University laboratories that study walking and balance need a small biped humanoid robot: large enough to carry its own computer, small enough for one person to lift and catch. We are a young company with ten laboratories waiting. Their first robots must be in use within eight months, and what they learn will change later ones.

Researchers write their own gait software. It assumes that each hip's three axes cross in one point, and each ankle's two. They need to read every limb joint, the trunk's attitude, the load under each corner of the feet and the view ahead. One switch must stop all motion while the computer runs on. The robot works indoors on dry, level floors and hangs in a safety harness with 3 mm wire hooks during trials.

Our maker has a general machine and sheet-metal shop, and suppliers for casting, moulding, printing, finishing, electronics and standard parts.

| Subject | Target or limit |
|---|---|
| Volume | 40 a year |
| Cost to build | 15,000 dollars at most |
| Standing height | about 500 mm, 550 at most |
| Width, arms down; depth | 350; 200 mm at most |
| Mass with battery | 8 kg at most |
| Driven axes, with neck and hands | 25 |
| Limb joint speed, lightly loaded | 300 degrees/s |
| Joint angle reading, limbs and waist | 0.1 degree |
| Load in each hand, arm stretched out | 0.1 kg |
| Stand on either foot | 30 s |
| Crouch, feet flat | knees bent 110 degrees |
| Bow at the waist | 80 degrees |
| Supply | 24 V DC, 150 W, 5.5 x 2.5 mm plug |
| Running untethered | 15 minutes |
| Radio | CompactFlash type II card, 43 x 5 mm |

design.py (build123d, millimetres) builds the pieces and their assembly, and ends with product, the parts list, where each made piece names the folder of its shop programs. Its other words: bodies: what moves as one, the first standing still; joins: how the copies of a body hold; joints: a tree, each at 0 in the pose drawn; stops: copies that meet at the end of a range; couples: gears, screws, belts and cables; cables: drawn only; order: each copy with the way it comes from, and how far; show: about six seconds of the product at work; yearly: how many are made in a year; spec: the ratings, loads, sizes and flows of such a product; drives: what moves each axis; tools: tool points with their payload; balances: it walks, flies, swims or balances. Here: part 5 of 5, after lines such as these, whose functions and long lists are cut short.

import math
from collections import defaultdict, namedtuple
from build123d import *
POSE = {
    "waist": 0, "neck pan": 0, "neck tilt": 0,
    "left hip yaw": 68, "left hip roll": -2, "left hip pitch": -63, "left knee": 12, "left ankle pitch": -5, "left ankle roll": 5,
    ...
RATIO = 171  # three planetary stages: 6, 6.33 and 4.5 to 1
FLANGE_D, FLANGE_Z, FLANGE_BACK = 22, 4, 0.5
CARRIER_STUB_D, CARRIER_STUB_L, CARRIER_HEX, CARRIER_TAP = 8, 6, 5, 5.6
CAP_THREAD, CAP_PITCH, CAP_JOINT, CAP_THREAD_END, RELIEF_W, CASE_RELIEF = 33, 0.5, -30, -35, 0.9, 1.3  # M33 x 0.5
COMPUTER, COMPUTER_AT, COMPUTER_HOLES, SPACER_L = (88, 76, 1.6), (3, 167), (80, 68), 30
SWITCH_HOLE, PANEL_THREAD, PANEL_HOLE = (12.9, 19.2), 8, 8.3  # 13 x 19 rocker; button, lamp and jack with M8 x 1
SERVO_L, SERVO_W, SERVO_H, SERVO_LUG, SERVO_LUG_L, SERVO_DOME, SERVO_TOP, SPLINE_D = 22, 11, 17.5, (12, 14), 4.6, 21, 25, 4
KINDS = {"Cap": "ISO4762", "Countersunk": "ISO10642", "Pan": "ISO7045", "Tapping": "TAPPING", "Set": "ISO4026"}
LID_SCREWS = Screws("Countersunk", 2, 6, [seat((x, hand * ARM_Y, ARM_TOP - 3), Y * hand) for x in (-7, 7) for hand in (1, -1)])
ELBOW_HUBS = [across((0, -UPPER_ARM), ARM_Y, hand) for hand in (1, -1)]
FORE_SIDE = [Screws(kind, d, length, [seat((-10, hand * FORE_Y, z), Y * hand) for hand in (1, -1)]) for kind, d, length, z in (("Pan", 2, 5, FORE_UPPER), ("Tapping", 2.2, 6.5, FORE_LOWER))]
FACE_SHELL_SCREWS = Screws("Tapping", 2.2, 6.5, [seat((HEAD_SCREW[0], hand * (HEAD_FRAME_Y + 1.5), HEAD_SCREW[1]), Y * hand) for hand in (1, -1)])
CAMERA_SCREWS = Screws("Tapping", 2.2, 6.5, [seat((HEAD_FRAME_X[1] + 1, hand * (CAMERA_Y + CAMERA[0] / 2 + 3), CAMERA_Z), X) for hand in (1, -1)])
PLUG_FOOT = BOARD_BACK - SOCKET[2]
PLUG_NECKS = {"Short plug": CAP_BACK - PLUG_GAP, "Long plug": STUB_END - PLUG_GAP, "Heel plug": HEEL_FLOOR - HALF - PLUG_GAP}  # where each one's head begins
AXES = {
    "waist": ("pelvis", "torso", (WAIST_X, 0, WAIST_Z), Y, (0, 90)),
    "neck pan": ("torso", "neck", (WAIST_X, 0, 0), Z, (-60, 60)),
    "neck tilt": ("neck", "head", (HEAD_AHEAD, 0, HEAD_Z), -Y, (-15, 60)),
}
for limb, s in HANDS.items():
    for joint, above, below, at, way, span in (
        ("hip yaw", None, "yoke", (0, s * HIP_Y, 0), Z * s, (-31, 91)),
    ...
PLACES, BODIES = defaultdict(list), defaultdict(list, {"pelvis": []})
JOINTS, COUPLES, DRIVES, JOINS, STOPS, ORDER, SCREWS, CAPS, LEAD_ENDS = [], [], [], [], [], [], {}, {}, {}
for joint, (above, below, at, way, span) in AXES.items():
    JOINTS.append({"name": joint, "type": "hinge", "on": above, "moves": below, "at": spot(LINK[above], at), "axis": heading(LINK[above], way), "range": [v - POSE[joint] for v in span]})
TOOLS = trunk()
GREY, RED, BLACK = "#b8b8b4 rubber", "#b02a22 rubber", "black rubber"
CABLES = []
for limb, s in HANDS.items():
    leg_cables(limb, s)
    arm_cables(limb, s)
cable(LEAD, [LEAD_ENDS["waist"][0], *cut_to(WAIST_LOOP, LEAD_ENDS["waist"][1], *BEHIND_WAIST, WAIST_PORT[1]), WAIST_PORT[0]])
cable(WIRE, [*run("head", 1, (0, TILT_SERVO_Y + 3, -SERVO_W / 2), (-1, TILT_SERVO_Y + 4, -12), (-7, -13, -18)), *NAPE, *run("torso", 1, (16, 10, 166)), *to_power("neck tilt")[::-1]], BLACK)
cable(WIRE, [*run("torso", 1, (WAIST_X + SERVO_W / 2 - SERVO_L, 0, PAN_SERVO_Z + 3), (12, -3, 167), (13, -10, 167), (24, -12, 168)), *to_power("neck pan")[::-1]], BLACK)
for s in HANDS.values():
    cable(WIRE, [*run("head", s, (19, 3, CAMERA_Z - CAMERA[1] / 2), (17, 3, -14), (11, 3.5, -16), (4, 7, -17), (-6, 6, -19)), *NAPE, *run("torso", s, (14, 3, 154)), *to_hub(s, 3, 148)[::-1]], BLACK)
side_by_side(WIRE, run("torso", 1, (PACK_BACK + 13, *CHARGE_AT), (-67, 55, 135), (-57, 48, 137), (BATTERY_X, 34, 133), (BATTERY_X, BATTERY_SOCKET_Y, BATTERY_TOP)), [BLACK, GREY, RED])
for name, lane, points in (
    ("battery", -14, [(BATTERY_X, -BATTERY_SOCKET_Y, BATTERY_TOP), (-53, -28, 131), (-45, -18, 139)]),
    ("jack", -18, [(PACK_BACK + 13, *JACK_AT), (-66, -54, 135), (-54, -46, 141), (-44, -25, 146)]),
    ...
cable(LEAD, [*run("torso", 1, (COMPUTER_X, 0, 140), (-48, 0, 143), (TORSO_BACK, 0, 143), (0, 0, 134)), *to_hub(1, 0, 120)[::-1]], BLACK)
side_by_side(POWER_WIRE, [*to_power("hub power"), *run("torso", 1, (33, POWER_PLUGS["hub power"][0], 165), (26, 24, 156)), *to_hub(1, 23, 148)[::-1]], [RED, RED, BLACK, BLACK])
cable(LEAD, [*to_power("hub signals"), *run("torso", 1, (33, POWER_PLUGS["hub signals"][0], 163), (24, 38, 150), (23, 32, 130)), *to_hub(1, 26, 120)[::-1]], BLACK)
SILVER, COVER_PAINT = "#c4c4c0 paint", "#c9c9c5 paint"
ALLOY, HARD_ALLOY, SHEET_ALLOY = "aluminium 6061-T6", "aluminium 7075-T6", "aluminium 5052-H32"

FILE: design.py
MADE = {
    (ALLOY, "aluminium"): [
        "Drive case", "Plain cap", "Idler cap", "Motor shield", "Rear shield", "Stator spacer", "Drive ear", "Idler ear", "Hip yoke", "Hip ear", "Pelvis plate", "Waist saddle", "Leg bar", "Drive pulley", "Roller",
        "Foot plate", "Sole plate", "Heel post", "Waist bar", "Torso bar", "Backpack bar", "Shoulder bracket", "Shoulder frame", "Arm lid", "Upper arm", "Elbow hub", "Elbow fork", "Neck",
        *(f"{limb} {part}" for limb in ("Left", "Right") for part in ("thigh outer plate", "thigh inner plate", "shank outer frame", "shank inner frame", "torso side")),
    ],
    (HARD_ALLOY, "aluminium"): ["Output flange", "Cross block", "Joint pulley", "Pulley washer", "Roller post"],
    ("stainless steel 303", "stainless steel"): ["Rotor shaft", "Elbow shaft", "Sole sleeve"],
    ("acetal (POM)", "black plastic"): ["Neck bush"],
    (SHEET_ALLOY, SILVER): [
        "Thigh front", "Shank front", "Heel lid", "Deck", "Chest cover", "Backpack frame", "Backpack lid", "Battery strap",
        "Shoulder face", "Left shoulder hood", "Right shoulder hood", "Rear hood", "Arm cover", "Forearm box", "Forearm lid",
    ],
    ("PA12", COVER_PAINT): [*(f"{limb} {part}" for limb in ("Left", "Right") for part in ("thigh cover", "shank cover")), "Elbow shroud"],
    ("PA12", "#dcdcd8 plastic"): [f"{limb} {part}" for limb in ("Left", "Right") for part in ("palm", "fingers", "thumb")],
    ("PA12", "#a9bde3 paint"): ["Face shell", "Back shell"],
    ("PA12", "black plastic"): ["Head frame"],
    ("rubber NR", "#b4b4b0 rubber"): ["Tread"],
    ("FR4", "green"): ["Driver board", "Foot board", "Power board"],
}


def thread(male, d, pitch, start, end):
    return {"male": male, "d": d, "pitch": pitch, "from": list(start), "to": list(end)}


def unit(name, grams, finish="steel", material="steel", **more):
    return {"bought": name, "grams": grams, "finish": finish, "material": material, **more}


GEAR_SET = f"planetary reducer set, 3 stages, {RATIO}:1, 30 mm, case-hardened, 3 N m rated, 4.5 N m peak"
# 21 mN m an ampere. At its rating the strong winding takes 1.3 A and loses 6.6 W, some 35 K in its case; the driver backs off by the thermistor.
# Standing on one leg asks about that rating of the hip roll and the knee, and a deep crouch more: that is short-time duty
MOTOR = "frameless brushless motor 30 x 10 with thermistor, 24 V, 9 ohm, 14 mN m rated, 27 mN m peak, 11000 rpm"
STRONG_MOTOR = "frameless brushless motor 30 x 10 with thermistor, 24 V, 3.9 ohm, 27 mN m rated, 41 mN m peak, 11000 rpm"
PLUG = "plug with snap bead, 2 x 3 poles, 2 mm, pole 4 blind, 3 A a pole, moulded on its lead"
SERVO = "micro servo 22 x 11, metal gears, 5 V, 0.15 N m rated, 0.3 N m stall"
PANEL = [thread(True, PANEL_THREAD, 1, (0, 0, 0), (0, 0, -PANEL_THREAD))]
PIECES = {name: {"folder": name.lower().replace(" ", "_"), "material": material, "finish": finish} for (material, finish), names in MADE.items() for name in names}
PIECES["Drive case"]["threads"] = [thread(True, CAP_THREAD, CAP_PITCH, (0, 0, CAP_JOINT - CASE_RELIEF), (0, 0, CAP_THREAD_END))]
for name in ("Plain cap", "Idler cap"):
    PIECES[name]["threads"] = [thread(False, CAP_THREAD, CAP_PITCH, (0, 0, CAP_JOINT), (0, 0, CAP_THREAD_END))]
PIECES.update({name: {"bought": f"{KINDS[screws.kind]} {screws.size}"} for name, screws in SCREWS.items()})
for kind, name, grams in (
    ("Output", "double-row angular contact ball bearing 3801-2Z, 12 x 21 x 7", 8),
    ("Idler", "flanged ball bearing F6700ZZ, 10 x 15 x 4", 2.1),
    ("Elbow", "flanged ball bearing F694ZZ, 4 x 11 x 4", 1.9),
):
    PIECES.update({f"{kind} bearing inner ring": unit(name, round(0.3 * grams, 2)), f"{kind} bearing outer ring": unit(name, round(0.7 * grams, 2))})
PIECES.update({
    "Rotor bearing inner ring": {"bought": "BEARING 683"},
    "Rotor bearing outer ring": {"bought": "BEARING 683"},
    "Ring gear": unit(GEAR_SET, 16),
    "Planet carrier": unit(GEAR_SET, 37, threads=[thread(False, 3, 0.5, (0, 0, FLANGE_Z), (0, 0, FLANGE_Z - CARRIER_TAP))]),
    "Sun gear": unit(GEAR_SET, 0.3),
    "Stator": unit(MOTOR, 25, "copper", "copper"),
    "Rotor": unit(MOTOR, 5, "blackened steel"),
    "Strong stator": unit(STRONG_MOTOR, 31, "copper", "copper"),
    "Strong rotor": unit(STRONG_MOTOR, 5, "blackened steel"),
    "Wave washer": unit("wave spring washer for a 7 mm bearing, 5.7 x 6.9 x 0.08, 0.7 high, about 4 N at 0.5", 0.01, material="spring steel", flexible=True),
    "Encoder magnet": unit("diametral encoder magnet 4 x 1 in a brass cup for a 3 mm shaft", 0.2, "brass", "brass"),
    "Module socket": unit("header, 2 x 3 poles, 2 mm, keyed by its missing pin 4, 3 A a pole", 0.2, "black plastic", "plastic"),
    **{name: unit(f"{'straight' if name == 'Heel plug' else 'angle'} {PLUG}, barrel {PLUG_FOOT - neck:.0f} long", round(0.3 + 0.055 * (PLUG_FOOT - neck), 1), GREY, "rubber") for name, neck in PLUG_NECKS.items()},
    "Cable clip": unit("nylon P-clip for a 4.2 mm cable, M2", 0.1, "#e8e4d8 plastic", "plastic"),
    "Dowel": {"bought": "ISO2338 2x6"},
    "Plate grommet": unit("split sleeve grommet for a 9 mm hole", 0.1, "black rubber", "rubber"),
    "Small grommet": unit("split sleeve grommet for a 6 mm hole", 0.1, "black rubber", "rubber"),
    "Belt": unit("timing belt 198-3GT, 6 wide", 3, "black rubber", "rubber"),
    "Roller bearing inner ring": {"bought": "BEARING 623"},
    "Roller bearing outer ring": {"bought": "BEARING 623"},
    "Roller washer": {"bought": "ISO7089 M3"},
    "Roller nut": {"bought": "ISO4032 M3"},
    "Thumb pad": unit("silicone tube 4.8 x 7, 21.5 long", 0.5, "#dcdcd8 rubber", "silicone"),
    "Finger pad": unit("self-adhesive silicone pad 5 x 11 x 1", 0.1, "#dcdcd8 rubber", "silicone"),
    "Thumb washer": unit("shim washer 2.4 x 8.5 x 0.3", 0.1),
    "Mitre pinion": unit("mitre gear, module 1, 20 teeth, hardened, 10 mm D bore", 7.5),
    "Mitre wheel": unit("mitre gear, module 1, 20 teeth, hardened, hub with flat, bored for an 11 mm bearing", 8.5),
    "Hand pinion": unit("servo pinion, module 1, 12 teeth, 4 mm D bore", 3, "brass", "brass"),
    "Knuckle pin": {"bought": "ISO2338 3x24"},
    "Servo case": unit(SERVO, 12, "black plastic", "plastic"),
    "Servo output": unit(SERVO, 1, "brass", "brass", threads=[thread(False, 2, 0.4, (0, 0, SERVO_TOP), (0, 0, SERVO_TOP - 5))]),
    "Camera": unit("board camera 1/4 inch CMOS, USB, 5 V", 3, "#8c8c88 plastic", "plastic"),
    "Force sensor": unit("force-sensitive resistor 10 mm with rubber puck", 0.2, "black plastic", "plastic"),
    "Battery": unit("NiMH battery pack 24 V 1950 mAh, 20 cells, with fuse, thermistor and keyed sockets for load and charger", 760, "#2c4f8f plastic", "plastic"),
    "Battery pad": unit("self-adhesive EPDM foam pad 44 x 28 x 3", 0.5, "black foam", "foam"),
    "Battery block": unit("self-adhesive firm EPDM foam block 30 x 30 x 9", 1.5, "black foam", "foam"),
    "Computer": unit("single-board computer 700 MHz with USB and CompactFlash socket, 5 V 10 W", 112, "green", "FR4"),
    "Radio card": unit("CompactFlash wireless LAN card", 22, "black plastic", "plastic"),
    "Hub board": unit("USB hub and servo bus board, 3 USB and 8 RS-485 ports on keyed headers, 24 V 10 A with a 5 A fuse at each port", 45, "green", "FR4"),
    "Spacer": unit("hexagon spacer M2.5 x 30, brass", 4, "brass", "brass", threads=[thread(False, 2.5, 0.45, (0, 0, 0), (0, 0, SPACER_L))]),
    "Clinch nut": {"bought": "CLINCH M2.5"},
    "Motor switch": {"bought": "SWITCH rocker", "finish": "black plastic"},
    "Logic switch": unit("latching panel push button M8 x 1, 24 V 2 A", 3, "black plastic", "plastic", threads=PANEL),
    "Lamp": unit("panel indicator LED M8 x 1, 5 mA", 2, "#303030 plastic", "plastic", threads=PANEL),
    "Supply jack": unit("panel DC jack 5.5 x 2.5, M8 x 1, insulated, 24 V 10 A", 3, "black plastic", "plastic", threads=PANEL),
    "Charge socket": unit("panel socket M8 x 1, 3 poles, shrouded, 60 V 4 A", 3, "black plastic", "plastic", threads=PANEL),
    "Panel nut": {"bought": "ISO4035 M8x1"},
})


def posture(seconds, **angles):
    return {"move": {joint: angles.get(joint.replace(" ", "_"), POSE[joint]) - POSE[joint] for joint in AXES}, "seconds": seconds}


GUARD = dict(left_shoulder_pitch=35, left_shoulder_roll=20, left_arm_twist=0, left_elbow=-80, right_shoulder_pitch=45, right_shoulder_roll=50, right_arm_twist=20, right_elbow=-90)

PUNCH = dict(left_shoulder_pitch=30, left_shoulder_roll=12, left_arm_twist=-20, left_elbow=-70, right_shoulder_pitch=100, right_shoulder_roll=85, right_arm_twist=20, right_elbow=-5)
CLENCHED, SPREAD = dict(left_hand=60, right_hand=60), dict(left_hand=-60, right_hand=-60)
KNEE_UP = dict(right_hip_yaw=78, right_hip_roll=7, right_hip_pitch=-58, right_knee=80, right_ankle_pitch=-40, right_ankle_roll=0)
STAMP = dict(right_hip_yaw=30, right_hip_roll=15, right_hip_pitch=-10, right_knee=20, right_ankle_pitch=20, right_ankle_roll=15, waist=12, left_shoulder_pitch=45, left_shoulder_roll=14, left_elbow=-95, right_shoulder_pitch=-20, right_elbow=-40)
HOP = dict(left_hip_yaw=74, left_hip_roll=-6, left_hip_pitch=-79, left_knee=50, left_ankle_pitch=-23, left_ankle_roll=4)

product = {
    "name": "Humanoid robot",
    "yearly": 40,
    "pieces": PIECES,
    "bodies": dict(BODIES),
    # Machine screws and the modules' caps are set in thread locker; "glue" on round seats is retaining compound. The locker is not listed
    "joins": JOINS,
    "joints": JOINTS,
    "stops": STOPS,
    "couples": COUPLES,
    "drives": DRIVES,
    "tools": TOOLS,
    # The jack feeds the power board through an ideal diode, and turns off the battery's two back-to-back transistors, so neither feeds the other. A charger plugs into the charge socket.
    # All passes fuse F1, 10 A. Rails: MOTOR, 24 V, through the motor switch, which is the stop. LOGIC, 24 V 2 A, through fuse F2 and the logic switch.
    # A comparator puts the brake resistors across MOTOR from 33.5 V, clear of the battery's 31 V on charge, or from 28.4 V while the jack feeds. A thermistor cuts them off at 100 C, and F3, 0.75 A slow, backs it.
    # Two 5 V 3 A converters on the power board: the computer's and hub's hangs on LOGIC, the servos' on MOTOR, so the stop cuts all 25 drives. Driver and foot boards make their own 3.3 V from LOGIC.
    # 21 motors with thermistor and encoder: each on its module's driver board (2.5 A, fused at 3 A). The hub board gives each limb, the waist and each hip yaw MOTOR behind a 5 A fuse, LOGIC, ground and an RS-485 pair.
    # On every driver and foot board an SM712 array at the socket clamps that pair to ground
    # The encoders give the rotors' angles at switch-on; the joints' counters are preset with the robot on its jig.
    # 4 servos: the power board's servo outputs (5 V, 0.5 A each), three cores each. 2 cameras: USB from the hub board.
    # 8 force sensors: the foot boards' inputs, and from there the legs' buses. Gyro and accelerometer: on the power board. There are no brakes and no fans.
    # Battery, jack, motor switch, logic switch, lamp and computer: a red and a black wire each to the power board; two of each from there to the hub board.
    "cables": CABLES,
    "order": ORDER,
    "balances": True,
    "show": [
        posture(1.2, **GUARD, **CLENCHED, **KNEE_UP, neck_pan=-40, neck_tilt=20),
        posture(1.0, **PUNCH, **CLENCHED, right_knee=2, right_ankle_pitch=30, neck_pan=-25, neck_tilt=45),
        posture(1.3, **{**GUARD, **STAMP}, **SPREAD, neck_pan=35, neck_tilt=10),
        posture(0.8, **GUARD, **KNEE_UP),
        posture(0.5, **GUARD, **CLENCHED, **KNEE_UP, **HOP),
        posture(0.5, **GUARD, **KNEE_UP),
        posture(1.0),
    ],
    "spec": {"grams": 7000, "volts": 24, "watts": 150},
}
